Hello,

We build compact machining centres and sell replacement axis motors from our web shop. We need an AC servo motor for their horizontal feed axes, 20,000 a year.

It must give 1.5 kW: 4.8 Nm at 3,000 rpm, 9 Nm at stall, 42 Nm for a second, and 4,000 rpm at most. Our drive supplies three phases at 200 to 240 V, 11 A continuously and 52 A for a second. It expects 1,048,576 counts a turn and an absolute position that survives power-off, for which it holds a battery. The axis needs no holding when off. Cogging marks the cut surface, so keep it below 1% of stall torque, peak to peak.

The machine side is fixed: a 130 mm square flange with four 9 mm holes on a 145 mm circle, a 110 h7 spigot 3 mm high, and a plain 24 h6 shaft with 50 mm usable, ending 55 mm from the face. Our cables fit the receptacles MS3102A18-10P and CM10-R10P. Behind the face we have 180 mm, and 130 mm above the shaft's centre without plugs. One fitter lifts it in, so 9.5 kg at most.

The shaft end must bear 980 N across and 490 N along it, for 15,000 hours at an average of 1,000 rpm. The air reaches 40 C and coolant splashes everywhere; we want IP67 except where the shaft comes out.

Motors travel singly by parcel, and most returns are dirty or damaged connectors and dead position sensors. Connectors must arrive covered, and a workshop must be able to change either item without taking out the rotor.

As a motor works you will have machining, pressing, casting, moulding, welding, sheet metal, heat treatment, winding, coating and electronics assembly in house or nearby, and the usual catalogue suppliers.

Regards,
Purchasing

The designer's answer:

**What the axis asks of the motor**

4.8 Nm at 3,000 rpm is 4.8 x 314.2 = 1,508 W. The drive's 11 A must give 9 Nm, so I need at least 0.82 Nm/A. The same constant sets the voltage: at 4,000 rpm (419 rad/s) the back-EMF is 0.82 x 419 / 3 x 1.73 = 198 V between lines. That is all a 200 V supply has, so more turns are ruled out and the top speed is for light running.

A 3:1 gearhead would let the motor be smaller, but that motor would turn at 12,000 rpm, and the gears add backlash and length. I drive directly. The axis needs no holding, so there is no brake; IP67 rules out blowing air through the motor, so heat leaves through the housing.

**Twelve teeth, ten poles**

Magnets on the rotor and one coil on each tooth keep the winding ends short. Twelve teeth with eight poles would cog 24 times a turn and has a winding factor of 0.866. With ten poles it is 60 times and 0.933, so the eight-pole motor needs 8% more turns in the same slots.

The stack is 122 mm across, 78 in the bore and 66 long, of 132 sheets of 0.5 mm. Each coil has 40 turns of 1.12 mm wire; two in series form a branch and two branches a phase. At stall each wire carries 5.5 A over 0.985 mm2, or 5.6 A/mm2. The torque constant needs 0.82 / (2.12 x 5) = 0.077 Wb, which over 80 turns and the factor of 0.933 is 1.04 mWb a pole, or 0.80 T across two magnets of 20 x 32.5.

The magnets are 4.7 mm thick with a 30 mm crown radius, so the field fades toward their edges. Two rows stand 3 degrees apart, half a cogging step. Glass tape, turned to 77 mm, leaves a 0.5 mm gap. At 4,000 rpm a 20.2 g magnet pulls outward with 0.0202 x 0.0356 x 419^2 = 126 N, only 0.2 MPa on its glue.

**Holding a steel stator in hot aluminium**

A die-cast housing 80 mm long would taper by 2.1 mm a side at 1.5 degrees, all to be turned out of the bore. I saw the frame from a 6063-T6 extrusion, with grooves and with corner recesses for the M8 mounting bolts, and close it with two A380 die-cast brackets.

The stack is shrunk in by 0.09 mm. Aluminium grows 11.4 millionths per degree more than steel, so the fit is gone after 0.09 / (122 x 0.0000114) = 65 degrees, near 85 C. I estimate 97 C for the frame at rated output. A band 40 mm long and 0.1 deep therefore holds epoxy between the two lands that centre the stack. At 42 Nm it sees 689 N on 15,300 mm2, or 0.05 MPa. The frame's growth strains it far more, which isn't worked out yet.

Four M5 screws and a dowel join each bracket. At 5 kN a screw and a friction of 0.15 the joint holds 205 Nm. The front heads sink in notches 8 mm deep, so the face seats flat.

**Shaft and bearings under 980 N**

The bearing centres are 96 mm apart and the load hangs 69 mm ahead of the front one. The front carries 980 x 165 / 96 = 1,684 N and the rear 704 N.

A 6206 in front is the fixed bearing. An outward pull of 490 N adds to the 90 N of the rear bearing's spring, so its equivalent load is 0.56 x 1,684 + 1.7 x 580 = 1,929 N. At a rating of 19.5 kN that gives 1,030 million turns, or 17,200 hours at 1,000 rpm. The rear 6204 slides against a wave washer, so the shaft can grow.

The shaft is C45, turned, hardened under the seal and ground. Its weakest section is the 23.4 mm relief, 51 mm from the tip: 50 Nm gives 40 MPa in bending, and 42 Nm adds 17 MPa in shear. With the notch tripling both, that equals 150 MPa; C45 stands about 250 in rotating bending. An inward push goes through the circlip to the bracket's lip; an outward pull goes through the collar, bearing and shim to the seal housing.

**Keeping coolant out**

Both main bearings are sealed for life, so the fluid to stop is outside. The FKM seal's lip faces outward, and pressure closes it on the shaft. O-rings of 1.5 mm cord, squeezed by a fifth, close the housing joints and both receptacles. A moulded gasket closes the connector box and grips the four power leads.

**Position sensing that can be exchanged**

One count is 1.24 arcseconds. A code disc on the motor shaft would follow the rear bearing, whose seat has 0.02 mm of clearance. A shift of 0.01 mm at 22 mm radius is already 94 arcseconds, or 76 counts. So the encoder is a unit with its own spindle and two bonded, preloaded 688 bearings, driven through an Oldham coupling with springy jaws that take up the backlash. The glass disc is centred on the running spindle before its glue sets. A magnet and a battery-fed counter keep the turns.

**Connectors and leads**

A power receptacle on the rear end would stand 22.2 mm proud and make 184.7 mm, over the 180 allowed. Both receptacles point up instead. The power one sits on a die-cast box that stands on the rear bracket and overhangs the frame by about 16 mm. Three 1.5 mm2 leads run from a ring-shaped connection board on the coil ends; earth has its own lug. Eight encoder wires hang in loops, so the cover comes off before its plug is pulled.

**Processes for 20,000 a year**

Laminations are stamped in progressive dies. Brackets, seal housing, box and encoder housing are die-cast, with draft and cored lands, and machined where they seat, seal or take screws. Tooth insulators and coupling slider are moulded in PPS; the hubs are sintered. Shaft, spindle and bearing spacer are turned. Bearings, seals, magnets, disc, receptacles, caps and screws are bought.

**Order of assembly and service**

1. Stack, insulate and wind the stator, solder on its board, and drop it with epoxy into the hot frame.
2. Build the rotor, turn its binding and balance it. Fit it with front bearing, circlip, shim and seal housing into the front bracket, then guide it into the stator with a jig.
3. Draw the leads through the rear bracket and close it. Fit gasket and box, then solder and screw down the power receptacle.
4. Set the finished encoder on the slider, screw it down, plug in the harness and close the cover. Store its zero angle with the rotor held by direct current.

A new encoder needs four cover screws, four base screws and a new zero angle. The power leads have 25 mm of slack for soldering. The rotor stays in for both jobs.

**Check against the brief**

- 9 and 42 Nm: 0.82 x 11 = 9.0 and 0.82 x 52 = 42.6 Nm by calculation; to be tested. Saturation at 52 A may eat the 0.6 Nm in hand and must be calculated first.
- 1.5 kW continuously in 40 C air: to be tested. The PET slot liners are the least heat-proof insulation, and the NBR seals run near their usual 100 C limit. The seals must change to FKM, and the liners' heat be worked out.
- 4,000 rpm: to be tested, with almost no voltage in hand at 200 V. Cold magnets, some 8% stronger, make 214 V: a miss unless the drive can weaken the field, which the buyer must say.
- Cogging below 0.09 Nm: to be tested on every motor. I estimate about 0.05, but a 2% scatter in magnet strength takes it to about 0.08.
- Shaft loads: met, with 150 MPa at the shaft's notch against about 250.
- 15,000 hours: not shown. Rolling fatigue allows 17,200 hours, but the life of the bearings' grease in a hot motor is to be calculated and tested.
- Flange, spigot and receptacles: met, 130 square with 9 mm holes on 145, and 110 h7 by 3. The pinouts must be checked against the cables.
- Shaft: met, 24 h6 with 50 mm usable, ending 55 mm from the face. A 2 mm grinding relief within the 50 would leave only 48, so the relief is 1 mm wide and lies behind them. The cone that leads the seal's lip on starts behind the relief, and ends 0.7 short of the lip's edge.
- Length: met, 162.5 of 180 mm. Height: met, 113.9 of 130 mm with caps.
- Mass: met by estimate, 8.3 of 9.5 kg.
- Counts and absolute position: open. The disc's 20 bits make 1,048,576, but the encoder board's chips aren't in the model yet. It may reach 106 C, so they must be 125 C grades, and the JST GH plug and socket, rated lower, must change; to be tested.
- IP67 except at the shaft: to be tested. An MS3102A receptacle isn't watertight by itself, so a sealed version for the same plug is needed.
- Covered connectors and exchange without taking out the rotor: met, by two caps and the steps above. The parcel's packing is still to be designed.

Two tight places remain. The seal's back clears the turning circlip by 0.5 mm, and by 0.1 with tolerances added up; a seal at its widest stands 0.2 proud, so the buyer must confirm that the machine has room for it. The rotor can lie 0.08 mm off centre, which leaves 0.42 of the gap.

design.py (build123d, millimetres) builds the pieces and their assembly, and ends with product, the parts list, where each made piece names the folder of its shop programs. Its other words: bodies: what moves as one, the first standing still; joins: how the copies of a body hold; joints: a tree, each at 0 in the pose drawn; cables: drawn only; order: each copy with the way it comes from, and how far; show: about six seconds of the product at work; stands: false if it is held, hung or bolted down; mounted: what a wall, door or bench holds; part_of: the larger machine; in_place: wound, tied or threaded where it sits; carries: the load of its use; yearly: how many are made in a year; spec: the ratings, loads, sizes and flows of such a product; drives: what moves each axis; tools: tool points with their payload. Part 1 of 3:

FILE: design.py
"""AC servo motor with a 130 flange: 1.5 kW, 200 V class, 12 teeth, 10 poles, absolute encoder, no brake.

Round pieces are built about their own z, which lies along the shaft and points to its free end; their y is up.
Stations (Z_...) are counted along the shaft from the mounting face.
"""

import functools
import math

from build123d import *


# Practice common to all pieces
STOCK, RING_STOCK, BORE_STOCK = 0.5, 1.3, 0.3  # on cast faces, on the diameter of a spigot at its root, and at the mouth of a bore
DRAFT = 1.5  # outside of the die castings
CORE_DRAFT = 3  # their pockets and cored holes
MOULD_DRAFT = 0.6  # plastics
PIN_DRAFT = 2  # deep cored holes
SEAT_DRAFT = 1.5  # cored seats that are bored afterwards
CAST_R, ROOT_R = 1.5, 0.8  # inside corners of castings, and the roots of their ribs and bosses
LEAD_IN, SMALL_LEAD_IN = 0.5, 0.3  # chamfer of bores, spigots and shaft ends
EDGE_BREAK = 0.3  # chamfer of the brackets' cut edges that a hand meets
REGISTER_PLAY, PILOT_PLAY = 0.08, 0.05  # H7/f7, comes off the large and the small spigots
SHRINK_FIT, STATOR_FIT = 0.06, 0.09  # on the diameter
PRESS_FIT = 0.03  # on the diameter
DRILL_POINT = 140  # carbide drills
PITCH = {2.5: 0.45, 3: 0.5, 4: 0.7, 5: 0.8}  # metric coarse threads
CLEAR = {2.5: 2.7, 3: 3.4, 4: 4.5, 5: 5.5}  # their clearance holes
CAP_HEAD = {3: (5.5, 2.5), 4: (7, 3), 5: (8.5, 4)}  # ISO 4762: head, key
PAN_HEAD = {2.5: (5, 2.1), 3: (5.6, 2.4)}  # ISO 7045: head, height
LOCK_WASHER = {2.5: (5.1, 2.6, 0.6), 3: (5.6, 3.1, 1), 4: (7, 4.1, 1.2), 5: (8.8, 5.1, 1.6)}  # DIN 127 B, from M3 DIN 7980: outside, bore, thickness
CORD, GROOVE_W, GROOVE_DEEP = 1.5, 2, 1.2  # O-rings, squeezed by a fifth
BRACKET_DOWEL, BASE_DOWEL, DOWEL_SLIP = (6, 12), (3, 8), 0.2  # ISO 2338, clock the brackets and the encoder

FLANGE, FLANGE_T, FLANGE_D = 130, 12, 165
MOUNT_PCD, MOUNT_HOLE = 145, 9  # for M8 bolts
SPIGOT_D, SPIGOT_H, SPIGOT_UNDER = 110, 3, 0.02  # h7
AXIS_H = FLANGE / 2

# Lengths of the housing
FRONT_L, FRAME_L, REAR_L, ENCODER_L = 17.5, 80, 27, 38
Z_FRAME = -FRONT_L - FRAME_L
Z_REAR = Z_FRAME - REAR_L

# Frame
BODY, LAND, RECESS_R, EDGE_R = 128, 85, 10, 1
GROOVE_FIRST, GROOVE_PITCH, RIB_GROOVE_W, GROOVES = 9, 6, 4, 4  # on each half of the top; the underside alike
GROOVE_FLOOR_R, OUTER_GROOVE_FLOOR, RIB_R = 63, 58, 0.5  # each side has the outer pair only
FRAME_BORE = 117  # as extruded, the stator's shoulder
BOND_L, BOND_DEEP, BOND_RAMP = 40, 0.1, 0.5  # a band in the stator's seat that holds its adhesive, between two lands that centre it
REGISTER_L, REGISTER_ID = 3.5, 116.5  # the brackets' rings that enter the frame
TIE_PCD, TIE_ANGLE, TIE_TAP = 137, 60, 13  # four M5 at each end

# Cored holes that keep the brackets' eight lands thin: place, diameter, depth; the middle one lies at a screw's place
TIE_AT = TIE_PCD / 2 * math.cos(math.radians(TIE_ANGLE)), TIE_PCD / 2 * math.sin(math.radians(TIE_ANGLE))
TIE_CORE_D = 5
FRONT_CORES = ((23.5, 60.2), 4.5, 14), (TIE_AT, TIE_CORE_D, 14), ((38.2, 52.2), 5, 14)
REAR_CORES = ((26, 59.3), 5.8, 24), (TIE_AT, TIE_CORE_D, 19.5), ((38, 52.6), 5.8, 24)

# Front bracket
FLANGE_DRAFT, CORNER_DRAFT = 3, 1.2  # the flats come down to the frame's width
NOTCH_W, NOTCH_DEEP = 13, 8
EAR_RELIEF_W, EAR_RELIEF_DEEP, EAR_RIM, BOLT_SEAT_D = 5, 5, 3, 13  # behind the flange, round the bolts' seats
RECESS_D, RECESS_FLOOR = 90, -4.5  # for the seal housing
FRONT_WALL, FRONT_BOSS_WALL, FRONT_LIP, FRONT_LIP_D = 3.5, 4.5, 2, 54
RIB_W, FRONT_RIB_END, FRONT_STUD_D, FRONT_STUD_END = 3.5, -14, 8.5, -17  # eight ribs, four screw bosses
FACE_RING = 66  # O-ring under the seal housing

# Seal housing; it seats on the bracket, and clamps the front bearing through a shim
HOUSING_D, HOUSING_T = 88.5, 7.5
Z_HOUSING = RECESS_FLOOR + HOUSING_T
HOUSING_PCD, HOUSING_TAP, HOUSING_NOTCH_W, HOUSING_NOTCH_DEEP, HOUSING_POCKET = 77, 8, 10, 5.2, 4.5
POCKET_IN, POCKET_OUT, POCKET_RIB, POCKET_PAD, POCKET_DRAFT, POCKET_R = 26, 41, 5, 20, 15, 2
SEAL = (30, 45, 7)  # shaft, bore, width
SEAL_DEEP, SEAL_LEAD, SEAL_LEAD_ANGLE, HOUSING_LIP_D = SEAL[2], 1, 20, 42  # its bore, and the shoulder that holds it flush with the face and clear of the circlip
SHIM, SHIM_PLAY = (62, 50, 0.2), 0.1  # DIN 988, picked from 0.1 to 0.5 thick so that it nips the outer ring

# Bearings: bore, outside, width
FRONT_BEARING, Z_FRONT_BEARING = (30, 62, 16), -22  # 6206, fixed
REAR_BEARING, Z_REAR_BEARING = (20, 47, 14), -117  # 6204, slides
SMALL_BEARING, BOND_PLAY = (8, 16, 5), 0.025  # 688, bonded into the encoder while a wave washer preloads them
BEARING_TIGHT, BEARING_SLIDE, BALL_PLAY = 0.01, 0.02, 0.02  # k5 journals, H6 rear seat
WAVE, WAVE_H = (46.6, 39.2, 0.6), 2.2  # free height 3.9, presses with 90 N
SMALL_WAVE, SMALL_WAVE_H = (15.6, 12.8, 0.2), 0.9  # free height 1.9, presses with 20 N
CLIP_GROOVE, CLIP_SLOT, CLIP_T, CLIP_B, CLIP_LUG, CLIP_LUG_W, CLIP_GAP, CLIP_HOLE = 28.6, 1.6, 1.5, 3.5, 5, 4, 4.2, 2  # DIN 471
Z_CLIP = Z_FRONT_BEARING + FRONT_BEARING[2]

# Stator
SHEET_T, SHEETS, Z_STACK = 0.5, 132, -93.5
STACK = SHEET_T * SHEETS
STATOR_D, STATOR_BORE, TEETH = 122, 78, 12
TOOTH_W, SLOT_IN, SLOT_OUT, SLOT_MOUTH, SLOT_R = 11, 40.5, 53.5, 3, 0.4
PEG_D, PEG_L, PEG_HOLE, PEG_AT = 2, 3, 2.1, 54.9  # holds a tooth insulator
STATOR_PIN, STATOR_PIN_HOLE, STATOR_PIN_OUT = (3, 10), 3.05, 4  # three pins in the frame's shoulder clock the stator
LINER_T, LINER_OVER, LINER_LEGS = 0.5, 1, (3.7, 8.5)
SADDLE_H, SADDLE_R, CHEEK_W, CHEEK_H, CHEEK_R = 3, 2, (17, 24), (9, 10.5), (39.3, 56.5)  # inner and outer cheek
WIRE_D, TURNS, COIL_END, COIL_TAIL_AT, COIL_TAIL_OUT = 1.12, 40, 6, (51.5, 3.5), 1
COIL_GAP, COIL_TOE = 2.6, 2.3  # the winding needle's way between two coils; two layers only beside the tooth's tip
BOARD_T, STAR_OD, STAR_ID, STAR_HOLE, LEAD_HOLE, LEAD_PAD_R = 1.6, 112, 81, 1.5, 2, 45  # connection board
Z_STAR = Z_STACK - CHEEK_H[1] - BOARD_T

# Rotor
POLES, CORE_FLAT, CORE_BORE, NOSE_R = 10, 33.5, 35, 36.3
MAGNET_W, MAGNET_L, MAGNET_TOP, ROTOR_D = 20, 32.5, 38.2, 77  # a running gap of 0.5
MAGNET_CROWN_R = 30  # the gap widens toward a magnet's edges, so that they pass the slots softly
MAGNET_PLAY = 0.05  # to each nose; a rotor's magnets come from one lot, and are ground 0.05 under their width at most
SKEW = 180 / math.lcm(TEETH, POLES)  # the two rows of magnets stand half a cogging step apart, so their cogging cancels
RING_D, RING_T, RING_PCD, RING_HOLE, RING_HOLES = 74, 2.5, 60, 4, 10  # balance rings
KEY_W, KEY_H, KEY_L, KEY_IN_SHAFT, KEY_IN_CORE, KEY_PLAY = 10, 8, 63, 5, 3.3, 0.04  # DIN 6885 A

# Shaft
SHAFT_D, SHAFT_L, SHAFT_USABLE = 24, 55, 50  # h6
SEAL_NOSE_D, SEAL_NOSE_L = 27.3, 2.3  # leads the seal's lip on
COLLAR_D, NECK_D, STUB_D, STUB_L = 38, 26, 6, 4.7
RELIEF_W, RELIEF_DEEP = 2, 0.3  # run-out for the grinding wheel
CENTRE_D = (5, 2.5)  # centre holes, front and rear
Z_STEP = SHAFT_L - SHAFT_USABLE - RELIEF_W / 2  # the relief lies behind the usable length
Z_COLLAR = Z_STACK + STACK + RING_T
Z_NECK = Z_STACK - RING_T - 2 * LEAD_IN
Z_STUB = Z_REAR_BEARING - LEAD_IN

# Rear bracket
REAR_DRAFT, REAR_WALL, REAR_BOSS_D, REAR_RIB_H, REAR_RIB_ANGLE = 0.7, 3.5, 55, 9, 8
REAR_STUD_D, REAR_STUD_H, PILOT_D = 8.5, 12, 38  # bosses and bore for the encoder
EARTH_AT, EARTH_H, EARTH_ANGLE, EARTH_TAP, EARTH_SPOT_D = (-17, 30.5), 10, 40, 6.5, 10  # a boss that is faced bare
WINDOW_L, WINDOW_W, WINDOW_Y, WINDOW_Z, WINDOW_DEEP = 20, 8, 11, 12, 14  # for the leads, under the box
LUG_W, LUG_T, LUG_L, LUG_HOLE, LUG_TUBE, LUG_BORE, LUG_BARREL = 8, 1.6, 18, 4.3, 4.2, 2.6, 7

# Connector box, built about the power receptacle's axis with x along the shaft
POWER_X, POWER_Y = -102, 13.5
BOX_H, BOX_W, BOX_L, BOX_BOW, BOX_R, BOX_CLEAR = 26.5, 37.5, 39, 1.5, 3, 0.5
FOOT_W, FOOT_T, FOOT_R, FOOT_PITCH, FOOT_TAP = 58, 7.5, 2.5, (19, 52), 4.8
FOOT_X = Z_REAR + REAR_L / 2 - POWER_X
STEP_W, STEP_H = 42, 12
PLATE_L, PLATE_W, PLATE_T, PLATE_R, PLATE_SEAT = 8.5, 7.5, 0.5, 4.5, 6.5
WELL_D, WELL_FLOOR, DUCT, DUCT_H = 29.5, 3.5, (18, 32), 14.5
BOX_CORE_D, BOX_CORE_H = 6, 14
GASKET_T, GASKET_GAP, GASKET_WEB, GASKET_ROOM = 1.5, 1.2, 3, 0.4  # free and fitted; the rim under the box, and the room round it
GROMMET_L, GROMMET_GRIP = 5, 0.2  # the gasket's plug lines the window and grips the leads

# Power receptacle MS3102A18-10P: thread 1 1/8-18, four size 12 contacts
POWER_FLANGE, POWER_FLANGE_T, POWER_PITCH, POWER_TAP = 35, 3.2, 27, 8.8
POWER_D, POWER_BORE, POWER_L, POWER_BACK_D, POWER_BACK_L = 28.6, 24, 19, 26, 5
POWER_PIN_D, POWER_PIN_PITCH, POWER_PIN_L, POWER_CUP_D, POWER_CUP_L = 2.4, 8, 13, 3.6, 4
POWER_CAP = (35, 31, 14, 1.2)  # brim, skirt, depth, top
POWER_RING = 30  # O-ring under the flange
LEAD_D, LEAD_PITCH, LEAD_PAD_PITCH = 2, 4.5, 6  # 1.5 mm2 ETFE
EARTH_PASS, EARTH_PASS_ANGLE = (-3.8, -7.5, 9), 22  # the earth lead passes under the U lead in the box

# Encoder housing
BASE_T, COVER_FLANGE_T, OCTAGON, OCTAGON_CUT = 8, 6, 82, 12.5
Z_COVER = Z_REAR - BASE_T
COVER_L = ENCODER_L - BASE_T
COVER_D, COVER_R, COVER_WALL, COVER_BORE = 80, 3, 3, 73
ENCODER_PCD, BASE_SCREW_ANGLE, COVER_SCREW_ANGLE, BASE_TAP, COVER_NOTCH_W = 90, 53, 37, 8, 8.5
COVER_M = 3  # thread of the cover's screws
PAD_W, PAD_IN, PAD_HOLE = 25, 32, 14
BASE_WALL, BASE_PILOT_L, BASE_RIM_L, BASE_RIM_ID = 3.5, 4.5, 4.5, 65
BASE_HUB_D, BASE_CUP_D, BASE_LIP, BASE_LIP_D = 23, (29, 22), 1.5, 13.5
POST_D, POST_R, POST_ANGLE, POST_TAP = 6, 27, 30, 5.5  # carry the board
BASE_DOWEL_AT = (0, -35)

# Encoder receptacle, ten contacts
SIGNAL_X, SIGNAL_FLANGE, SIGNAL_FLANGE_T, SIGNAL_PITCH, SIGNAL_TAP = -150, 24, 2, 18, 6.2
SIGNAL_D, SIGNAL_BORE, SIGNAL_L, SIGNAL_BACK_D, SIGNAL_BACK_L = 16, 12, 8, 13.6, 7
SIGNAL_PIN_D, SIGNAL_PIN_PITCH, SIGNAL_PIN_L, SIGNAL_CUP_D, SIGNAL_CUP_L = 1, 2.6, 5.5, 1.5, 3
SIGNAL_ROWS = (3, 4, 3)
SIGNAL_CAP = (21.5, 18.4, 6.5, 1.2)  # brim, skirt, depth, top
SIGNAL_RING = 15  # O-ring under the flange

# Inside of the encoder
COUPLING_D, HUB_L, HUB_BOSS_D, HUB_BOSS_L = 20, 5, 10.4, 2  # Oldham coupling
DOG_W, DOG_H, DOG_IN, SLIDER_T, SLIDER_GAP = 3, 3.2, 6, 3, 4
JAW_T, JAW_ROOT, JAW_GRIP = 1.3, 2, 0.15  # a springy jaw in each slot presses the dog with 6 N, so there is no backlash
JAW_SLIT, JAW_TAPER = 1.1, 3.8  # the jaw thins toward its tip, so that it bends all along
NIB_AT, NIB_W, NIB_H, NIB_FLAT = 8.4, 1, 0.3, 0.6  # the dog lies between two ramped nibs
SPACER_D, SPACER_ID, SPACER_L = 15.9, 13.5, 2  # between the outer rings
SPINDLE_COLLAR_L, SPINDLE_FLANGE_D, SPINDLE_FLANGE_T = 1, 22, 2
DISC_D, DISC_BORE, DISC_T, DISC_PLAY = 44, 14, 1, 0.2  # the disc is centred on the running spindle before its glue sets
TURN_MAGNET, TURN_MAGNET_PLAY = (6, 2.5), 0.1  # magnetised across its diameter
ENCODER_BOARD_D, ENCODER_BOARD_FLAT, READ_GAP = 63, 21, 4
SOCKET, SOCKET_Y, PLUG_OUT, HARNESS_PITCH, HARNESS_D, HARNESS_WIRES = (13.3, 4.1, 4.3), 3, 2, 1.25, 0.9, 8  # JST GH
PLUG_BARB, HARNESS_LOOP = 0.4, (9, 8)  # the wires hang in two loops, so that the cover comes off before the plug does
HARNESS_LAYER = 1.1  # they cross each other in layers behind the board
Z_SPINDLE_HUB = Z_STUB - 2 * HUB_L - SLIDER_GAP
Z_SPINDLE = Z_SPINDLE_HUB - 2 * SMALL_BEARING[2] - SPACER_L - SMALL_WAVE_H
Z_DISC = Z_SPINDLE - SPINDLE_COLLAR_L - SPINDLE_FLANGE_T
Z_ENCODER_BOARD = Z_DISC - READ_GAP

LABEL, LABEL_R, LABEL_X = (45, 28, 0.2), 1.5, -57  # rating label on the near side

STANDING = (Align.CENTER, Align.CENTER, Align.MIN)
HANGING = (Align.CENTER, Align.CENTER, Align.MAX)


def polar(radius, angle):
    return radius * math.cos(math.radians(angle)), radius * math.sin(math.radians(angle))


def bolt_circle(pcd, first, count=4):
    return [polar(pcd / 2, first + k * 360 / count) for k in range(count)]


def corners(along, across, x=0):
    return [(x + i * along / 2, j * across / 2) for i, j in ((1, 1), (-1, 1), (-1, -1), (1, -1))]


def lean(depth, angle):
    """How far a drafted wall moves in over that depth."""
    return abs(depth) * math.tan(math.radians(angle))


MOUNT_HOLES = bolt_circle(MOUNT_PCD, 45)
TIE_HOLES = bolt_circle(TIE_PCD, TIE_ANGLE)
FRONT_DOWEL_AT, REAR_DOWEL_AT = polar(TIE_PCD / 2, -TIE_ANGLE), polar(TIE_PCD / 2, -TIE_ANGLE - 90)
HOUSING_HOLES = bolt_circle(HOUSING_PCD, 45)
BASE_HOLES = bolt_circle(ENCODER_PCD, BASE_SCREW_ANGLE)
COVER_HOLES = bolt_circle(ENCODER_PCD, COVER_SCREW_ANGLE)
STATOR_PINS = bolt_circle(FRAME_BORE, 90, 3)
POSTS = bolt_circle(2 * POST_R, POST_ANGLE, 3)
FOOT_HOLES = corners(*FOOT_PITCH, FOOT_X)
POWER_HOLES = corners(POWER_PITCH, POWER_PITCH)
SIGNAL_HOLES = corners(SIGNAL_PITCH, SIGNAL_PITCH)
POWER_PINS = corners(POWER_PIN_PITCH, POWER_PIN_PITCH)
POWER_CONTACTS = dict(zip("DCBA", POWER_PINS))  # MIL-DTL-5015 insert 18-10: A to D run clockwise from the key, seen on the pins
SIGNAL_PINS = [((row - 1) * SIGNAL_PIN_PITCH, (k - (count - 1) / 2) * SIGNAL_PIN_PITCH) for row, count in enumerate(SIGNAL_ROWS) for k in range(count)]
SIGNAL_CONTACTS = dict(enumerate(sorted(SIGNAL_PINS, key=lambda p: -p[0]), 1))  # CM10: numbered row by row from the key
LEAD_Y = [WINDOW_Y + (k - 1.5) * LEAD_PITCH for k in range(4)]  # earth, U, V, W
LEAD_PADS = [(y, math.sqrt(LEAD_PAD_R**2 - y**2)) for y in (WINDOW_Y + (k - 1.5) * LEAD_PAD_PITCH for k in (1, 2, 3))]
TOOTH_ANGLES = [k * 360 / TEETH for k in range(TEETH)]
COIL_TAILS = [[Vector(COIL_TAIL_AT[0], side * COIL_TAIL_AT[1]).rotate(Axis.Z, a) for side in (-1, 1)] for a in TOOTH_ANGLES]


def half_section(*points):
    """A sketch to revolve about z, from corners (r, z) or (r, z, fillet)."""
    with BuildSketch(Plane.XZ) as section:
        Polygon(*[p[:2] for p in points], align=None)
        for r, z, radius in (p for p in points if len(p) == 3):
            fillet(section.vertices().sort_by_distance((r, z, 0))[0], radius)
    return section.sketch


def drafted(sketch, z, height, angle):
    """The sketch, raised from level z by height (or sunk, if that is negative), narrowing by the draft angle."""
    level = Plane((0, 0, z), z_dir=(0, 0, height))
    prisms = [Solid.extrude(Pos(0, 0, z) * face, (0, 0, height)) for face in sketch.faces()]
    return [prism.draft(prism.faces() - prism.faces().filter_by(Plane.XY), level, angle) for prism in prisms]


def pin(d, z, height, angle=CORE_DRAFT):
    """A round boss or core pin, d across at its root on level z."""
    with BuildPart() as cone:
        revolve(half_section((0, z), (d / 2, z), (d / 2 - lean(height, angle), z + height), (0, z + height)), Axis.Z)
    return cone.part


def tap_drill(m, thread):
    """Diameter and full depth of the drilled hole under a thread of that length."""
    return m - PITCH[m], thread + 1.7 * PITCH[m]


def blind_hole(d, deep, drill_d, drill_deep):
    """A finished hole that goes down from z = 0, with the drill's end below it."""
    tip = drill_deep + drill_d / 2 / math.tan(math.radians(DRILL_POINT / 2))
    with BuildPart() as hole:
        revolve(half_section((0, 0), (d / 2, 0), (d / 2, -deep), (drill_d / 2, -deep), (drill_d / 2, -drill_deep), (0, -tip)), Axis.Z)
    return hole.part


def tapped_hole(m, thread):
    return blind_hole(m, thread, *tap_drill(m, thread))


def dowel_seat(dowel, slip):
    """Diameter and depth of the reamed hole for half a dowel, and of the drilled one."""
    d, deep = dowel[0] + slip * DOWEL_SLIP, dowel[1] / 2
    return d, deep + slip * LEAD_IN, d - 0.2, deep + 1.2


def dowel_hole(dowel, slip=False):
    return blind_hole(*dowel_seat(dowel, slip))


def from_above(points, z):
    return [Location((x, y, z)) for x, y in points]


def from_below(points, z):
    return [Location((x, y, z), (180, 0, 0)) for x, y in points]


def top_side(height):
    """The upper side of a housing piece: x across, y toward the rear."""
    return Plane((0, height, 0), x_dir=(1, 0, 0), z_dir=(0, 1, 0))


def outer_face(bracket):
    """A bracket's machined face on z = 0."""
    return bracket.faces().filter_by(Plane.XY).filter_by_position(Axis.Z, -0.01, 0.01).sort_by(SortBy.AREA)[-1]


def register(d, root, length, play=REGISTER_PLAY):
    """Outline (r, z) of a spigot for a bore d, from its end to its root, with the O-ring's groove at the root."""
    r, way = (d - play) / 2, math.copysign(1, length)
    floor, end = d / 2 - GROOVE_DEEP, root + length
    return [(r - SMALL_LEAD_IN, end), (r, end - way * SMALL_LEAD_IN), (r, root + way * GROOVE_W), (floor, root + way * GROOVE_W), (floor, root)]


def ring_seat(bore):
    """A flat counterbore under z = 0 for an O-ring of that bore."""
    with BuildPart() as seat:
        Cylinder(bore / 2 + CORD, GROOVE_DEEP, align=HANGING)
    return seat.part


def body_outline(top=0):
    """The square with four recessed corners that frame and brackets share; top is stock on its upper side."""
    with BuildSketch() as outline:
        with Locations((0, top / 2)):
            Rectangle(BODY, BODY + top)
        with Locations(corners(LAND + BODY / 2, LAND + BODY / 2)):
            RectangleRounded(BODY / 2, BODY / 2, RECESS_R, mode=Mode.SUBTRACT)
        fillet([v for v in outline.vertices() if max(abs(v.X), abs(v.Y)) > BODY / 2 - EDGE_R], EDGE_R)
    return outline.sketch


def notches(radius, first, width, turn=0):
    """Four round-ended notches on a circle, open outward in a direction that is turn off the radius."""
    with BuildSketch() as sketch:
        with PolarLocations(radius, 4, first):
            with Locations(Rot(0, 0, turn) * Pos(width, 0)):
                SlotCenterToCenter(2 * width, width)
    return sketch.sketch


def land_cores(cores, joint, way, notched=()):
    """Core pins that enter the eight lands from a bracket's joint face; beside a notched hole they go half as deep."""
    with BuildPart() as pins:
        for (x, y), d, deep in cores:
            for place in corners(2 * x, 2 * y) + corners(2 * y, 2 * x):
                short = any(d < math.dist(place, hole) < (NOTCH_W + d) / 2 for hole in notched)
                with Locations(place):
                    add(pin(d, joint, way * deep / (1 + short), PIN_DRAFT))
    return pins.part


def octagon():
    with BuildSketch() as outline:
        Rectangle(OCTAGON, OCTAGON)
        chamfer(outline.vertices(), OCTAGON_CUT)
        fillet(outline.vertices(), EDGE_R)
    return outline.sketch


# ---------------------------------------------------------------- housing

def frame_section():
    with BuildSketch() as grooves:
        outer = GROOVE_FIRST + (GROOVES - 1) * GROOVE_PITCH
        with Locations([(side * (GROOVE_FIRST + k * GROOVE_PITCH), 0) for k in range(GROOVES - 1) for side in (-1, 1)]):
            Rectangle(RIB_GROOVE_W, FLANGE)
        Circle(GROOVE_FLOOR_R, mode=Mode.SUBTRACT)
        with PolarLocations(OUTER_GROOVE_FLOOR, 4):
            with Locations((0, -outer), (0, outer)):
                Rectangle(FLANGE / 2 - OUTER_GROOVE_FLOOR, RIB_GROOVE_W, align=(Align.MIN, Align.CENTER))
    with BuildSketch() as section:
        add(body_outline())
        add(grooves.sketch, mode=Mode.SUBTRACT)
        fillet([v for v in section.vertices() if min(abs(v.X), abs(v.Y)) < outer + RIB_GROOVE_W], RIB_R)
        Circle(FRAME_BORE / 2, mode=Mode.SUBTRACT)
    return section.sketch


def frame_bore(face, deep):
    """Outline (r, z) of a seat in the frame, from its mouth to its shoulder."""
    r, way = STATOR_D / 2, math.copysign(1, deep)
    return [(r + LEAD_IN, face), (r, face + way * LEAD_IN), (r, face + deep), (FRAME_BORE / 2, face + deep)]


FRAME_SEATS = frame_bore(0, Z_STACK + STACK - Z_FRAME), frame_bore(FRAME_L, -REGISTER_L - LEAD_IN)
BOND_FROM, BOND_TO = (Z_STACK - Z_FRAME + (STACK + side * BOND_L) / 2 for side in (-1, 1))
BOND_BAND = [(STATOR_D / 2, BOND_FROM - BOND_RAMP), (STATOR_D / 2 + BOND_DEEP, BOND_FROM), (STATOR_D / 2 + BOND_DEEP, BOND_TO), (STATOR_D / 2, BOND_TO + BOND_RAMP)]


def make_frame():
    """Origin on the rear face."""
    with BuildPart() as frame:
        extrude(frame_section(), FRAME_L)
        for seat in (*FRAME_SEATS, BOND_BAND):
            revolve(half_section(*seat, (0, seat[-1][1]), (0, seat[0][1])), Axis.Z, mode=Mode.SUBTRACT)
        with Locations(from_above(TIE_HOLES, FRAME_L) + from_below(TIE_HOLES, 0)):
            add(tapped_hole(5, TIE_TAP), mode=Mode.SUBTRACT)
        with Locations(from_above([FRONT_DOWEL_AT], FRAME_L) + from_below([REAR_DOWEL_AT], 0)):
            add(dowel_hole(BRACKET_DOWEL), mode=Mode.SUBTRACT)
        with Locations(STATOR_PINS):
            Hole((STATOR_PIN[0] + DOWEL_SLIP) / 2)
    return frame.part


Z_FRONT_BOSS = Z_FRONT_BEARING - FRONT_LIP
FRONT_FACE = [(FRONT_LIP_D / 2, Z_FRONT_BEARING), (FRONT_BEARING[1] / 2, Z_FRONT_BEARING), (FRONT_BEARING[1] / 2, RECESS_FLOOR - SMALL_LEAD_IN),
              (FRONT_BEARING[1] / 2 + SMALL_LEAD_IN, RECESS_FLOOR), (RECESS_D / 2, RECESS_FLOOR), (RECESS_D / 2, SPIGOT_H - EDGE_BREAK), (RECESS_D / 2 + EDGE_BREAK, SPIGOT_H)]
FRONT_SPIGOT = [(SPIGOT_D / 2 - LEAD_IN, SPIGOT_H), ((SPIGOT_D - SPIGOT_UNDER) / 2, SPIGOT_H - LEAD_IN), ((SPIGOT_D - SPIGOT_UNDER) / 2, 0)]
FRONT_REGISTER = register(STATOR_D, -FRONT_L, -REGISTER_L)
FACE_GROOVE_R = (FACE_RING + CORD) / 2


def screw_notches():
    """The edge notches that sink the front bracket's screws."""
    with BuildPart() as cores:
        add(drafted(notches(TIE_PCD / 2, TIE_ANGLE, NOTCH_W + 2 * lean(NOTCH_DEEP, DRAFT), 90 - TIE_ANGLE), 2 * STOCK, -NOTCH_DEEP - 2 * STOCK, DRAFT))
    return cores.part


@functools.cache
def front_bracket_casting():
    """Parted on the mounting face."""
    joint, top = -FRONT_L - STOCK, SPIGOT_H + STOCK
    seat, recess, ring = FRONT_BEARING[1] / 2, RECESS_D / 2, REGISTER_ID / 2
    floor, boss = RECESS_FLOOR - FRONT_BOSS_WALL, FRONT_BEARING[1] / 2 + FRONT_BOSS_WALL
    with BuildSketch() as outline:
        Rectangle(FLANGE, FLANGE)
    with BuildSketch() as bolt_ways:
        with Locations(corners(LAND + BODY / 2, LAND + BODY / 2)):
            RectangleRounded(BODY / 2, BODY / 2, RECESS_R)
    with BuildSketch() as reliefs:
        add(bolt_ways.sketch)
        with Locations(corners(LAND + BODY / 2 + 2 * EAR_RELIEF_W, LAND + BODY / 2 + 2 * EAR_RELIEF_W)):
            Rectangle(BODY / 2, BODY / 2, mode=Mode.SUBTRACT)
        with Locations(MOUNT_HOLES):
            Circle(BOLT_SEAT_D / 2, mode=Mode.SUBTRACT)
        RectangleRounded(FLANGE - 2 * EAR_RIM, FLANGE - 2 * EAR_RIM, EDGE_R, mode=Mode.INTERSECT)
        fillet([v for v in reliefs.vertices() if max(abs(v.X), abs(v.Y)) > MOUNT_HOLES[0][0] + BOLT_SEAT_D / 4], EDGE_R)
    with BuildSketch() as ribs:
        with PolarLocations((boss + ring) / 2, 8):
            Rectangle(ring - boss + 3, RIB_W + 1)
    with BuildPart() as bracket:
        add(drafted(outline.sketch, 0, STOCK, DRAFT) + drafted(outline.sketch, 0, joint, FLANGE_DRAFT))
        revolve(half_section((0, STOCK), (FLANGE_D / 2 - lean(STOCK, DRAFT), STOCK), (FLANGE_D / 2, 0), (FLANGE_D / 2 - lean(joint, CORNER_DRAFT), joint), (0, joint)), Axis.Z, mode=Mode.INTERSECT)
        add(drafted(bolt_ways.sketch, -FLANGE_T, joint + FLANGE_T, -PIN_DRAFT), mode=Mode.SUBTRACT)
        add(pin(SPIGOT_D + RING_STOCK, 0, top))
        fillet(bracket.edges(Select.NEW), ROOT_R)
        add(pin(STATOR_D + RING_STOCK, joint, -REGISTER_L))
        add(pin(2 * (boss + 2), joint, Z_FRONT_BOSS - joint))
        revolve(half_section((boss - lean(Z_FRONT_BOSS - floor, CORE_DRAFT), Z_FRONT_BOSS), (boss, floor, CAST_R), (recess + FRONT_WALL - 0.5, floor, CAST_R),
                             (recess + FRONT_WALL, -FRONT_WALL, CAST_R), (ring - lean(Z_FRONT_BOSS + FRONT_WALL, PIN_DRAFT), -FRONT_WALL, CAST_R), (ring, Z_FRONT_BOSS)), Axis.Z, mode=Mode.SUBTRACT)
        add(drafted(ribs.sketch, -FRONT_WALL / 2, FRONT_RIB_END + FRONT_WALL / 2, CORE_DRAFT))
        fillet(bracket.edges(Select.NEW), ROOT_R)
        with Locations(HOUSING_HOLES):
            add(pin(FRONT_STUD_D + 1, floor + 1, FRONT_STUD_END - floor - 1))
        revolve(half_section((0, top), (recess - BORE_STOCK, top), (recess - BORE_STOCK - lean(top - RECESS_FLOOR, CORE_DRAFT), RECESS_FLOOR + STOCK, STOCK), (seat - BORE_STOCK, RECESS_FLOOR + STOCK),
                             (seat - BORE_STOCK - lean(RECESS_FLOOR - Z_FRONT_BEARING, SEAT_DRAFT), Z_FRONT_BEARING + STOCK, STOCK), (FRONT_LIP_D / 2, Z_FRONT_BEARING + STOCK),
                             (FRONT_LIP_D / 2 - 0.15, Z_FRONT_BOSS), (0, Z_FRONT_BOSS)), Axis.Z, mode=Mode.SUBTRACT)
        add(screw_notches(), mode=Mode.SUBTRACT)
        add(land_cores(FRONT_CORES, joint, 1, TIE_HOLES), mode=Mode.SUBTRACT)
        add(drafted(reliefs.sketch, -FLANGE_T, EAR_RELIEF_DEEP, PIN_DRAFT), mode=Mode.SUBTRACT)
        with Locations(MOUNT_HOLES):
            add(pin(MOUNT_HOLE - STOCK, STOCK, -FLANGE_T - STOCK, PIN_DRAFT), mode=Mode.SUBTRACT)
    return bracket.part


def make_front_bracket():
    """Origin on the mounting face."""
    far, top, end = FLANGE_D / 2 + 1, SPIGOT_H + 1, FRONT_REGISTER[0][1]
    with BuildPart() as bracket:
        add(front_bracket_casting())
        revolve(half_section((0, top), (0, Z_FRONT_BEARING), *FRONT_FACE[1:], *FRONT_SPIGOT, (far, 0), (far, top)), Axis.Z, mode=Mode.SUBTRACT)
        revolve(half_section((RECESS_D / 2, end - 1), (RECESS_D / 2, end), *FRONT_REGISTER, (far, -FRONT_L), (far, end - 1)), Axis.Z, mode=Mode.SUBTRACT)
        with BuildSketch(Plane.XY.offset(RECESS_FLOOR)):
            Circle(FACE_GROOVE_R + GROOVE_W / 2)
            Circle(FACE_GROOVE_R - GROOVE_W / 2, mode=Mode.SUBTRACT)
        extrude(amount=-GROOVE_DEEP, mode=Mode.SUBTRACT)
        chamfer(outer_face(bracket).outer_wire().edges(), EDGE_BREAK)
        with Locations(MOUNT_HOLES):
            CounterSinkHole(MOUNT_HOLE / 2, MOUNT_HOLE / 2 + EDGE_BREAK, counter_sink_angle=90)
        with Locations(TIE_HOLES):
            Hole(CLEAR[5] / 2)
        with Locations(from_above(HOUSING_HOLES, RECESS_FLOOR)):
            add(tapped_hole(4, HOUSING_TAP), mode=Mode.SUBTRACT)
        with Locations(from_below([FRONT_DOWEL_AT], -FRONT_L)):
            add(dowel_hole(BRACKET_DOWEL, slip=True), mode=Mode.SUBTRACT)
    return bracket.part


NOSE_END = Z_CLIP + SHIM[2] - Z_HOUSING
NOSE_D = FRONT_BEARING[1] - PILOT_PLAY
HOUSING_SEAT = [(SEAL[1] / 2 + lean(SEAL_LEAD, SEAL_LEAD_ANGLE), 0), (SEAL[1] / 2, -SEAL_LEAD), (SEAL[1] / 2, -SEAL_DEEP), (HOUSING_LIP_D / 2, -SEAL_DEEP)]
HOUSING_NOSE = [(NOSE_D / 2 - SMALL_LEAD_IN, NOSE_END), (NOSE_D / 2, NOSE_END + SMALL_LEAD_IN), (NOSE_D / 2, -HOUSING_T)]


@functools.cache
def seal_housing_casting():
    """Parted on its back."""
    back, end, seat = -HOUSING_T - STOCK, NOSE_END - STOCK, SEAL[1] / 2 - BORE_STOCK
    with BuildSketch() as pockets:
        Circle(POCKET_OUT)
        Circle(POCKET_IN, mode=Mode.SUBTRACT)
        for angle in (0, 90):
            Rectangle(HOUSING_D, POCKET_RIB, rotation=angle, mode=Mode.SUBTRACT)
            Rectangle(HOUSING_D, POCKET_PAD, rotation=angle + 45, mode=Mode.SUBTRACT)
        fillet(pockets.vertices(), POCKET_R)
    with BuildPart() as housing:
        revolve(half_section((seat, 0), (HOUSING_D / 2 - lean(back, DRAFT), 0, STOCK), (HOUSING_D / 2, back), (NOSE_D / 2 + STOCK, back), (NOSE_D / 2 + 0.3, end),
                             (HOUSING_LIP_D / 2 - 0.2, end), (HOUSING_LIP_D / 2, STOCK - SEAL_DEEP), (seat - lean(SEAL_DEEP, CORE_DRAFT), STOCK - SEAL_DEEP)), Axis.Z)
        add(drafted(pockets.sketch, 0, -HOUSING_POCKET, POCKET_DRAFT), mode=Mode.SUBTRACT)
        fillet(housing.edges(Select.LAST).group_by(Axis.Z)[0], ROOT_R)
        add(drafted(notches(HOUSING_PCD / 2, 45, HOUSING_NOTCH_W), 0, -HOUSING_NOTCH_DEEP, 2 * CORE_DRAFT), mode=Mode.SUBTRACT)
    return housing.part


def make_seal_housing():
    """Origin on the outer face."""
    with BuildPart() as housing:
        add(seal_housing_casting())
        revolve(half_section((0, 0), *HOUSING_SEAT[:-1], (0, -SEAL_DEEP)), Axis.Z, mode=Mode.SUBTRACT)
        revolve(half_section((0, NOSE_END - 1), (0, NOSE_END), *HOUSING_NOSE, (RECESS_D / 2, -HOUSING_T), (RECESS_D / 2, NOSE_END - 1)), Axis.Z, mode=Mode.SUBTRACT)
        with Locations(HOUSING_HOLES):
            Hole(CLEAR[4] / 2)
    return housing.part


REAR_SEAT_FLOOR = Z_REAR_BEARING - WAVE_H - Z_REAR
REAR_BOSS_H = Z_REAR_BEARING + REAR_BEARING[2] - Z_REAR + LEAD_IN
REAR_SEAT_R = (REAR_BEARING[1] + BEARING_SLIDE) / 2
REAR_SEAT = [(REAR_SEAT_R + LEAD_IN, REAR_BOSS_H), (REAR_SEAT_R, REAR_BOSS_H - LEAD_IN), (REAR_SEAT_R, REAR_SEAT_FLOOR), (PILOT_D / 2, REAR_SEAT_FLOOR), (PILOT_D / 2, LEAD_IN), (PILOT_D / 2 + LEAD_IN, 0)]
REAR_REGISTER = register(STATOR_D, REAR_L, REGISTER_L)
BOX_SEAT_HOLES = [(POWER_Y + y, Z_REAR - POWER_X - x) for x, y in FOOT_HOLES]  # on the top side


@functools.cache
def rear_bracket_casting():
    """Parted on the face toward the frame."""
    joint, end = REAR_L + STOCK, REAR_L + REGISTER_L + STOCK
    boss, ring, seat, pilot = REAR_BOSS_D / 2, REGISTER_ID / 2, REAR_BEARING[1] / 2 - BORE_STOCK, PILOT_D / 2 - BORE_STOCK
    with BuildSketch() as ribs:
        for first in (REAR_RIB_ANGLE, BASE_SCREW_ANGLE):
            with PolarLocations((boss + ring) / 2, 4, first):
                Rectangle(ring - boss + 2, RIB_W + 0.5)
    with BuildPart() as bracket:
        add(drafted(body_outline(STOCK + 0.2), joint, -joint - STOCK, REAR_DRAFT))
        add(pin(STATOR_D + RING_STOCK, joint, REGISTER_L))
        revolve(half_section((0, end), (ring, end), (ring - lean(end - REAR_WALL, DRAFT), REAR_WALL, CAST_R), (boss + lean(REAR_BOSS_H - REAR_WALL, CORE_DRAFT), REAR_WALL, CAST_R), (boss, REAR_BOSS_H),
                             (seat, REAR_BOSS_H), (seat - lean(REAR_BEARING[2], SEAT_DRAFT), REAR_SEAT_FLOOR + STOCK, STOCK), (pilot, REAR_SEAT_FLOOR + STOCK),
                             (pilot - lean(REAR_SEAT_FLOOR, 2 * SEAT_DRAFT + 1), -STOCK), (0, -STOCK)), Axis.Z, mode=Mode.SUBTRACT)
        add(drafted(ribs.sketch, REAR_WALL - 1, REAR_RIB_H - REAR_WALL + 1, 2 * CORE_DRAFT))
        fillet(bracket.edges(Select.NEW), ROOT_R)
        with Locations(BASE_HOLES):
            add(pin(REAR_STUD_D + 1, REAR_WALL - 1, REAR_STUD_H - REAR_WALL + 1))
        with Locations(EARTH_AT, BASE_DOWEL_AT):
            add(pin(REAR_STUD_D + 1, REAR_WALL - 1, EARTH_H + STOCK - REAR_WALL + 1))
        add(land_cores(REAR_CORES, joint, -1), mode=Mode.SUBTRACT)
        with Locations(TIE_HOLES):
            add(pin(TIE_CORE_D, -STOCK, joint + STOCK - REAR_CORES[1][2], PIN_DRAFT), mode=Mode.SUBTRACT)
    return bracket.part


def make_rear_bracket():
    """Origin on the rear face."""
    far, end = FLANGE_D / 2, REAR_L + REGISTER_L
    with BuildPart() as bracket:
        add(rear_bracket_casting())
        revolve(half_section((0, REAR_BOSS_H), *REAR_SEAT, (far, 0), (far, -1), (0, -1)), Axis.Z, mode=Mode.SUBTRACT)
        revolve(half_section((0, end + 1), (0, end), *REAR_REGISTER, (far, REAR_L), (far, end + 1)), Axis.Z, mode=Mode.SUBTRACT)
        chamfer(outer_face(bracket).outer_wire().edges(), EDGE_BREAK)
        with BuildSketch(Plane.YZ):  # the edge between the rear face and the milled top
            with Locations((BODY / 2, 0)):
                RegularPolygon(EDGE_BREAK, 4)
        extrude(amount=LAND / 2, both=True, mode=Mode.SUBTRACT)
        with Locations(top_side(BODY / 2)):
            Box(BODY, BODY, 2, align=STANDING, mode=Mode.SUBTRACT)
            with Locations(BOX_SEAT_HOLES):
                add(tapped_hole(3, FOOT_TAP), mode=Mode.SUBTRACT)
        with BuildSketch(top_side(BODY / 2)):
            with Locations((WINDOW_Y, -WINDOW_Z)):
                SlotOverall(WINDOW_L, WINDOW_W)
        extrude(amount=-WINDOW_DEEP, mode=Mode.SUBTRACT)
        with Locations(TIE_HOLES):
            Hole(CLEAR[5] / 2)
        with Locations(from_below(BASE_HOLES, 0)):
            add(tapped_hole(4, BASE_TAP), mode=Mode.SUBTRACT)
        with Locations(from_above([EARTH_AT], EARTH_H)):
            Cylinder(EARTH_SPOT_D / 2, 2 * STOCK, align=STANDING, mode=Mode.SUBTRACT)
            add(tapped_hole(4, EARTH_TAP), mode=Mode.SUBTRACT)
        with Locations(from_above([REAR_DOWEL_AT], REAR_L)):
            add(dowel_hole(BRACKET_DOWEL, slip=True), mode=Mode.SUBTRACT)
        with Locations(from_below([BASE_DOWEL_AT], 0)):
            add(dowel_hole(BASE_DOWEL), mode=Mode.SUBTRACT)
    return bracket.part


def duct_outline(grow=0):
    """The box's opening toward the rear bracket."""
    with BuildSketch() as outline:
        with Locations((FOOT_X, 0)):
            RectangleRounded(DUCT[0] + 2 * grow, DUCT[1] + 2 * grow, BOX_R + grow)
    return outline.sketch


@functools.cache
def connector_box_casting():
    """Parted just above its seat; the front stands clear of the frame."""
    with BuildSketch() as tower:
        front, side = BOX_L / 2 - BOX_BOW / 2, BOX_W / 2
        with BuildLine():
            Polyline((front, side), (-BOX_L / 2, side), (-BOX_L / 2, -side), (front, -side))
            ThreePointArc((front, -side), (front + BOX_BOW, 0), (front, side))
        make_face()
        fillet(tower.vertices(), BOX_R)
    with BuildSketch() as foot:
        with Locations((FOOT_X, 0)):
            RectangleRounded(REAR_L, FOOT_W, FOOT_R)
    with BuildSketch() as step:
        with Locations((FOOT_X, 0)):
            RectangleRounded(REAR_L - 1, STEP_W, CAST_R)
    with BuildSketch() as plate_seats:
        with Locations(corners(REAR_L, FOOT_W, FOOT_X)):
            RectangleRounded(2 * PLATE_L + 0.5, 2 * PLATE_W + 0.5, PLATE_R + 0.25)
    with BuildPart() as box:
        add(drafted(foot.sketch, BOX_CLEAR, FOOT_T - BOX_CLEAR, DRAFT) + drafted(foot.sketch, BOX_CLEAR, -BOX_CLEAR - STOCK, DRAFT))
        add(drafted(plate_seats.sketch, FOOT_T, PLATE_SEAT - FOOT_T, CORE_DRAFT), mode=Mode.SUBTRACT)
        add(drafted(step.sketch, BOX_CLEAR, STEP_H - BOX_CLEAR, DRAFT))
        add(drafted(tower.sketch, BOX_CLEAR, BOX_H + STOCK - BOX_CLEAR, DRAFT))
        add(pin(WELL_D, BOX_H + STOCK, WELL_FLOOR - BOX_H - STOCK, PIN_DRAFT), mode=Mode.SUBTRACT)
        add(box_cores(), mode=Mode.SUBTRACT)
    return box.part


def box_cores():
    """The duct, the gasket's seat, and a hollow under each front corner."""
    with BuildPart() as core:
        add(drafted(duct_outline(), -STOCK, DUCT_H + STOCK, CORE_DRAFT))
        add(drafted(duct_outline(GASKET_WEB), -STOCK, GASKET_GAP, 2 * CORE_DRAFT))
        with Locations([p for p in POWER_HOLES if p[0] > 0]):
            add(pin(BOX_CORE_D, BOX_CLEAR, BOX_CORE_H))
    return core.part


def make_connector_box():
    """Origin on its seat, under the receptacle's centre."""
    with BuildPart() as box:
        add(connector_box_casting())
        split(bisect_by=Plane.XY)
        split(bisect_by=Plane.XY.offset(BOX_H), keep=Keep.BOTTOM)
        extrude(duct_outline(GASKET_WEB + GASKET_ROOM), GASKET_GAP, mode=Mode.SUBTRACT)
        with Locations((0, 0, BOX_H)):
            add(ring_seat(POWER_RING), mode=Mode.SUBTRACT)
        with Locations(FOOT_HOLES):
            Hole(CLEAR[3] / 2)
        with Locations(from_above(POWER_HOLES, BOX_H)):
            add(tapped_hole(3, POWER_TAP), mode=Mode.SUBTRACT)
    return box.part


def make_box_gasket():
    """Gasket and grommet in one; origin as for the box."""
    x = Z_REAR + WINDOW_Z - POWER_X
    with BuildPart() as gasket:
        extrude(duct_outline(GASKET_WEB), GASKET_T)
        with BuildSketch():
            with Locations((x, WINDOW_Y - POWER_Y)):
                SlotOverall(WINDOW_L + GROMMET_GRIP, WINDOW_W + GROMMET_GRIP, rotation=90)
        extrude(amount=-GROMMET_L)
        chamfer(gasket.faces().sort_by(Axis.Z)[0].edges(), LEAD_IN)
        with Locations([(x, y - POWER_Y) for y in LEAD_Y]):
            Hole((LEAD_D - GROMMET_GRIP) / 2)
    return gasket.part


PLATE_OUT = (REAR_L - FOOT_PITCH[0]) / 2, (FOOT_W - FOOT_PITCH[1]) / 2
PLATE_OUTLINE = [(PLATE_OUT[0], PLATE_OUT[1], FOOT_R), (PLATE_OUT[0] - PLATE_L, PLATE_OUT[1], PLATE_T),
                 (PLATE_OUT[0] - PLATE_L, PLATE_OUT[1] - PLATE_W, PLATE_R), (PLATE_OUT[0], PLATE_OUT[1] - PLATE_W, PLATE_T)]


def make_foot_plate():
    """Origin in its hole; turned over, it fits the other corners."""
    with BuildPart() as plate:
        with BuildSketch() as outline:
            Polygon(*[p[:2] for p in PLATE_OUTLINE], align=None)
            for x, y, radius in PLATE_OUTLINE:
                fillet(outline.vertices().sort_by_distance((x, y, 0))[0], radius)
            Circle(CLEAR[3] / 2, mode=Mode.SUBTRACT)
        extrude(amount=PLATE_T)
    return plate.part

def make_rating_label():
    with BuildPart() as label:
        with BuildSketch():
            RectangleRounded(*LABEL[:2], LABEL_R)
        extrude(amount=LABEL[2])
    return label.part


# ---------------------------------------------------------------- stator

def slot_outline():
    """One slot with its mouth, centred on x, as corners (x, y, radius)."""
    half = 180 / TEETH
    tip = Vector(SLOT_IN, TOOTH_W / 2).rotate(Axis.Z, -half)
    root = Vector(SLOT_OUT, TOOTH_W / 2).rotate(Axis.Z, -half)
    neck = (SLOT_IN - SLOT_MOUTH / 2 * math.sin(math.radians(half))) / math.cos(math.radians(half))
    side = [(STATOR_BORE / 2 - 1, -SLOT_MOUTH / 2, 0), (neck, -SLOT_MOUTH / 2, SLOT_R), (tip.X, tip.Y, SLOT_R), (root.X, root.Y, SLOT_R)]
    return side + [(SLOT_OUT / math.cos(math.radians(half)), 0, 0)] + [(x, -y, r) for x, y, r in reversed(side)]


def make_stator_lamination():
    with BuildSketch() as slot:
        Polygon(*[p[:2] for p in slot_outline()], align=None)
        fillet([slot.vertices().sort_by_distance((x, y, 0))[0] for x, y, r in slot_outline() if r], SLOT_R)
    with BuildPart() as sheet:
        with BuildSketch():
            Circle((STATOR_D + STATOR_FIT) / 2)
            Circle(STATOR_BORE / 2, mode=Mode.SUBTRACT)
            with PolarLocations(0, TEETH, 180 / TEETH):
                add(slot.sketch, mode=Mode.SUBTRACT)
            with PolarLocations(PEG_AT, TEETH):
                Circle(PEG_HOLE / 2, mode=Mode.SUBTRACT)
            with Locations(STATOR_PINS):
                Circle(STATOR_PIN_HOLE / 2, mode=Mode.SUBTRACT)
        extrude(amount=SHEET_T)
    return sheet.part


LINER_L = STACK + 2 * LINER_OVER


def liner_section():
    """A channel along one flank of the tooth on x."""
    flank = TOOTH_W / 2
    with BuildSketch() as section:
        Polygon((SLOT_IN, flank + LINER_LEGS[0]), (SLOT_IN, flank), (SLOT_OUT, flank), (SLOT_OUT, flank + LINER_LEGS[1]), (SLOT_OUT - LINER_T, flank + LINER_LEGS[1]),
                (SLOT_OUT - LINER_T, flank + LINER_T), (SLOT_IN + LINER_T, flank + LINER_T), (SLOT_IN + LINER_T, flank + LINER_LEGS[0]), align=None)
        fillet(section.vertices().group_by(Axis.Y)[0], LINER_T)
    return section.sketch


def make_slot_liner():
    """Centred on the stack."""
    with BuildPart() as liner:
        extrude(liner_section(), LINER_L / 2, both=True)
    return liner.part


def make_tooth_insulator():
    """On the end of the tooth on x; origin on the motor's axis."""
    crown = TOOTH_W / 2 - lean(SADDLE_H, 2 * MOULD_DRAFT)
    with BuildSketch() as inner:
        with Locations((SLOT_IN, 0)):
            Rectangle(TOOTH_W, CHEEK_W[0], align=(Align.MAX, Align.CENTER))
        Circle(CHEEK_R[0], mode=Mode.SUBTRACT)
    with BuildSketch() as outer:
        with Locations((SLOT_OUT, 0)):
            Rectangle(TOOTH_W, CHEEK_W[1], align=(Align.MIN, Align.CENTER))
        Circle(CHEEK_R[1], mode=Mode.INTERSECT)
    with BuildPart() as insulator:
        with BuildSketch(Plane.YZ.offset(SLOT_IN - 0.5)) as saddle:
            Polygon((-TOOTH_W / 2, 0), (TOOTH_W / 2, 0), (crown, SADDLE_H), (-crown, SADDLE_H), align=None)
            fillet(saddle.vertices().group_by(Axis.Y)[-1], SADDLE_R)
        extrude(amount=SLOT_OUT - SLOT_IN + 1)
        for cheek, high in zip((inner, outer), CHEEK_H):
            add(drafted(cheek.sketch, 0, high, MOULD_DRAFT))
        with Locations((PEG_AT, 0)):
            add(pin(PEG_D, 0, -PEG_L, 2 * MOULD_DRAFT))
    return insulator.part


def make_coil():
    """Forty turns round the tooth on x, with both tails at the rear; centred on the stack."""
    former = TOOTH_W + 2 * LINER_T, STACK + 2 * SADDLE_H
    with BuildPart() as coil:
        full = [(x, 2 * lean(x, 180 / TEETH) - COIL_GAP) for x in (SLOT_IN + LINER_T + COIL_TOE, SLOT_OUT - LINER_T)]
        for x, wide in ((SLOT_IN + LINER_T, former[0] + 2 * COIL_TOE), *full):
            with BuildSketch(Plane.YZ.offset(x)):
                RectangleRounded(wide, former[1] + 2 * COIL_END, SADDLE_R + (wide - former[0]) / 2)
        loft(ruled=True)
        with BuildSketch(Plane.YZ):
            RectangleRounded(*former, SADDLE_R)
        extrude(amount=SLOT_OUT, mode=Mode.SUBTRACT)
        with Locations([(COIL_TAIL_AT[0], side * COIL_TAIL_AT[1], -former[1] / 2 - 1) for side in (-1, 1)]):
            Cylinder(WIRE_D / 2, CHEEK_H[1] + BOARD_T + COIL_TAIL_OUT - SADDLE_H - 1, align=HANGING)
    return coil.part


def make_connection_board():
    with BuildPart() as board:
        with BuildSketch():
            Circle(STAR_OD / 2)
            Circle(STAR_ID / 2, mode=Mode.SUBTRACT)
            with Locations([tail for pair in COIL_TAILS for tail in pair]):
                Circle(STAR_HOLE / 2, mode=Mode.SUBTRACT)
            with Locations(LEAD_PADS):
                Circle(LEAD_HOLE / 2, mode=Mode.SUBTRACT)
        extrude(amount=BOARD_T)
    return board.part


# ---------------------------------------------------------------- rotor

def shaft_outline(stock=0):
    """Corners (r, z) from the tip to the rear stub; stock is left on the journals for grinding."""
    c = LEAD_IN
    out, front, core, rear, stub = (d / 2 + stock for d in (SHAFT_D, FRONT_BEARING[0] + BEARING_TIGHT, CORE_BORE + SHRINK_FIT, REAR_BEARING[0] + BEARING_TIGHT, STUB_D + PRESS_FIT))
    step, collar, neck, shoulder = Z_STEP, COLLAR_D / 2, NECK_D / 2, Z_REAR_BEARING + REAR_BEARING[2]
    return [(out - stock - c, SHAFT_L), (out, SHAFT_L - c - stock), (out, step), (SEAL_NOSE_D / 2, step), (front, step - SEAL_NOSE_L * (1 + 2 * stock / (FRONT_BEARING[0] - SEAL_NOSE_D))), (front, Z_FRONT_BEARING),
            (collar, Z_FRONT_BEARING), (collar, Z_COLLAR), (core, Z_COLLAR), (core, Z_NECK + c + stock), (core - stock - c, Z_NECK), (neck, Z_NECK), (neck, shoulder), (rear, shoulder),
            (rear, Z_STUB + c + stock), (rear - stock - c, Z_STUB), (stub, Z_STUB), (stub, Z_STUB - STUB_L + c + stock), (stub - stock - c, Z_STUB - STUB_L)]


# diameter at the floor, lower edge and width of each groove
SHAFT_GROOVES = [(SHAFT_D - 2 * RELIEF_DEEP, Z_STEP, RELIEF_W / 2), (CLIP_GROOVE, Z_CLIP, CLIP_SLOT), (FRONT_BEARING[0] - 2 * RELIEF_DEEP, Z_FRONT_BEARING, RELIEF_W),
                 (CORE_BORE - 2 * RELIEF_DEEP, Z_COLLAR - RELIEF_W / 2, RELIEF_W / 2), (REAR_BEARING[0] - 2 * RELIEF_DEEP, Z_REAR_BEARING + REAR_BEARING[2] - RELIEF_W, RELIEF_W),
                 (STUB_D - 2 * RELIEF_DEEP, Z_STUB - RELIEF_W / 2, RELIEF_W / 2)]


def make_shaft():
    """Origin on the mounting face."""
    end = Z_STUB - STUB_L
    front, rear = (d / 2 for d in CENTRE_D)
    with BuildPart() as shaft:
        revolve(half_section((0, SHAFT_L - front / lean(1, 30)), (front, SHAFT_L), *shaft_outline(), (rear, end), (0, end + rear / lean(1, 30))), Axis.Z)
        for d, z, wide in SHAFT_GROOVES:
            revolve(half_section((d / 2, z), (COLLAR_D / 2, z), (COLLAR_D / 2, z + wide), (d / 2, z + wide)), Axis.Z, mode=Mode.SUBTRACT)
        with BuildSketch(top_side(CORE_BORE / 2 - KEY_IN_SHAFT)):
            with Locations((0, -Z_STACK - STACK / 2)):
                SlotOverall(KEY_L, KEY_W, rotation=90)
        extrude(amount=KEY_H, mode=Mode.SUBTRACT)
    return shaft.part


def core_outline():
    """Ten flats with a nose between each two magnets, as corners (x, y). They lie half the skew off the keyway: turned over, the sheet serves the other row."""
    half = MAGNET_W / 2 + MAGNET_PLAY
    nose = math.sqrt(NOSE_R**2 - half**2)
    pole = [(nose, -half), (CORE_FLAT, -half), (CORE_FLAT, half), (nose, half)]
    return [tuple(Vector(*p).rotate(Axis.Z, k * 360 / POLES + SKEW / 2))[:2] for k in range(POLES) for p in pole]


def make_rotor_lamination():
    with BuildPart() as sheet:
        with BuildSketch():
            Polygon(*core_outline(), align=None)
            Circle(CORE_BORE / 2, mode=Mode.SUBTRACT)
            Rectangle(KEY_W + KEY_PLAY, CORE_BORE / 2 + KEY_IN_CORE, align=(Align.CENTER, Align.MIN), mode=Mode.SUBTRACT)
        extrude(amount=SHEET_T)
    return sheet.part


def magnet_section():
    """A crowned loaf on the flat on x."""
    with BuildSketch() as section:
        with Locations((CORE_FLAT, 0)):
            Rectangle(MAGNET_W, MAGNET_W, align=(Align.MIN, Align.CENTER))
        with Locations((MAGNET_TOP - MAGNET_CROWN_R, 0)):
            Circle(MAGNET_CROWN_R, mode=Mode.INTERSECT)
    return section.sketch


def make_magnet():
    """Half of the pole on x; origin on the motor's axis, midway along it."""
    with BuildPart() as magnet:
        extrude(magnet_section(), MAGNET_L / 2, both=True)
    return magnet.part


def ring(outside, bore, length):
    with BuildPart() as part:
        with BuildSketch():
            Circle(outside / 2)
            Circle(bore / 2, mode=Mode.SUBTRACT)
        extrude(amount=length)
    return part.part


def make_magnet_binding():
    """Tape and resin lie on the crowns of both rows, and are turned round once cured."""
    magnet = magnet_section()
    edge = magnet.vertices().group_by(Axis.Y)[-1].sort_by(Axis.X)[-1]
    with BuildPart() as binding:
        for z, turn in ((0, -SKEW / 2), (STACK / 2, SKEW / 2)):
            with BuildSketch(Plane.XY.offset(z)):
                Circle(ROTOR_D / 2)
                Circle(math.hypot(edge.X, edge.Y), mode=Mode.SUBTRACT)
                with PolarLocations(0, POLES, turn):
                    add(magnet, mode=Mode.SUBTRACT)
            extrude(amount=STACK / 2)
    return binding.part


def make_balance_ring():
    with BuildPart() as part:
        add(ring(RING_D, CORE_BORE, RING_T))
        chamfer(part.edges().filter_by(GeomType.CIRCLE).group_by(SortBy.RADIUS)[0].sort_by(Axis.Z)[-1], LEAD_IN)
        with PolarLocations(RING_PCD / 2, RING_HOLES):
            Hole(RING_HOLE / 2)
    return part.part


# ---------------------------------------------------------------- encoder

BASE_SEAT_FLOOR, BASE_HUB_END, POST_END = Z_SPINDLE_HUB - Z_REAR, Z_SPINDLE - Z_REAR, Z_ENCODER_BOARD - Z_REAR
BASE_SEAT_R = (SMALL_BEARING[1] + BOND_PLAY) / 2
BASE_SEAT = [(BASE_SEAT_R + SMALL_LEAD_IN, BASE_HUB_END), (BASE_SEAT_R, BASE_HUB_END + SMALL_LEAD_IN), (BASE_SEAT_R, BASE_SEAT_FLOOR), (BASE_LIP_D / 2, BASE_SEAT_FLOOR)]
BASE_PILOT = register(PILOT_D, 0, BASE_PILOT_L, PILOT_PLAY)
BASE_RIM = register(COVER_BORE, -BASE_T, -BASE_RIM_L)
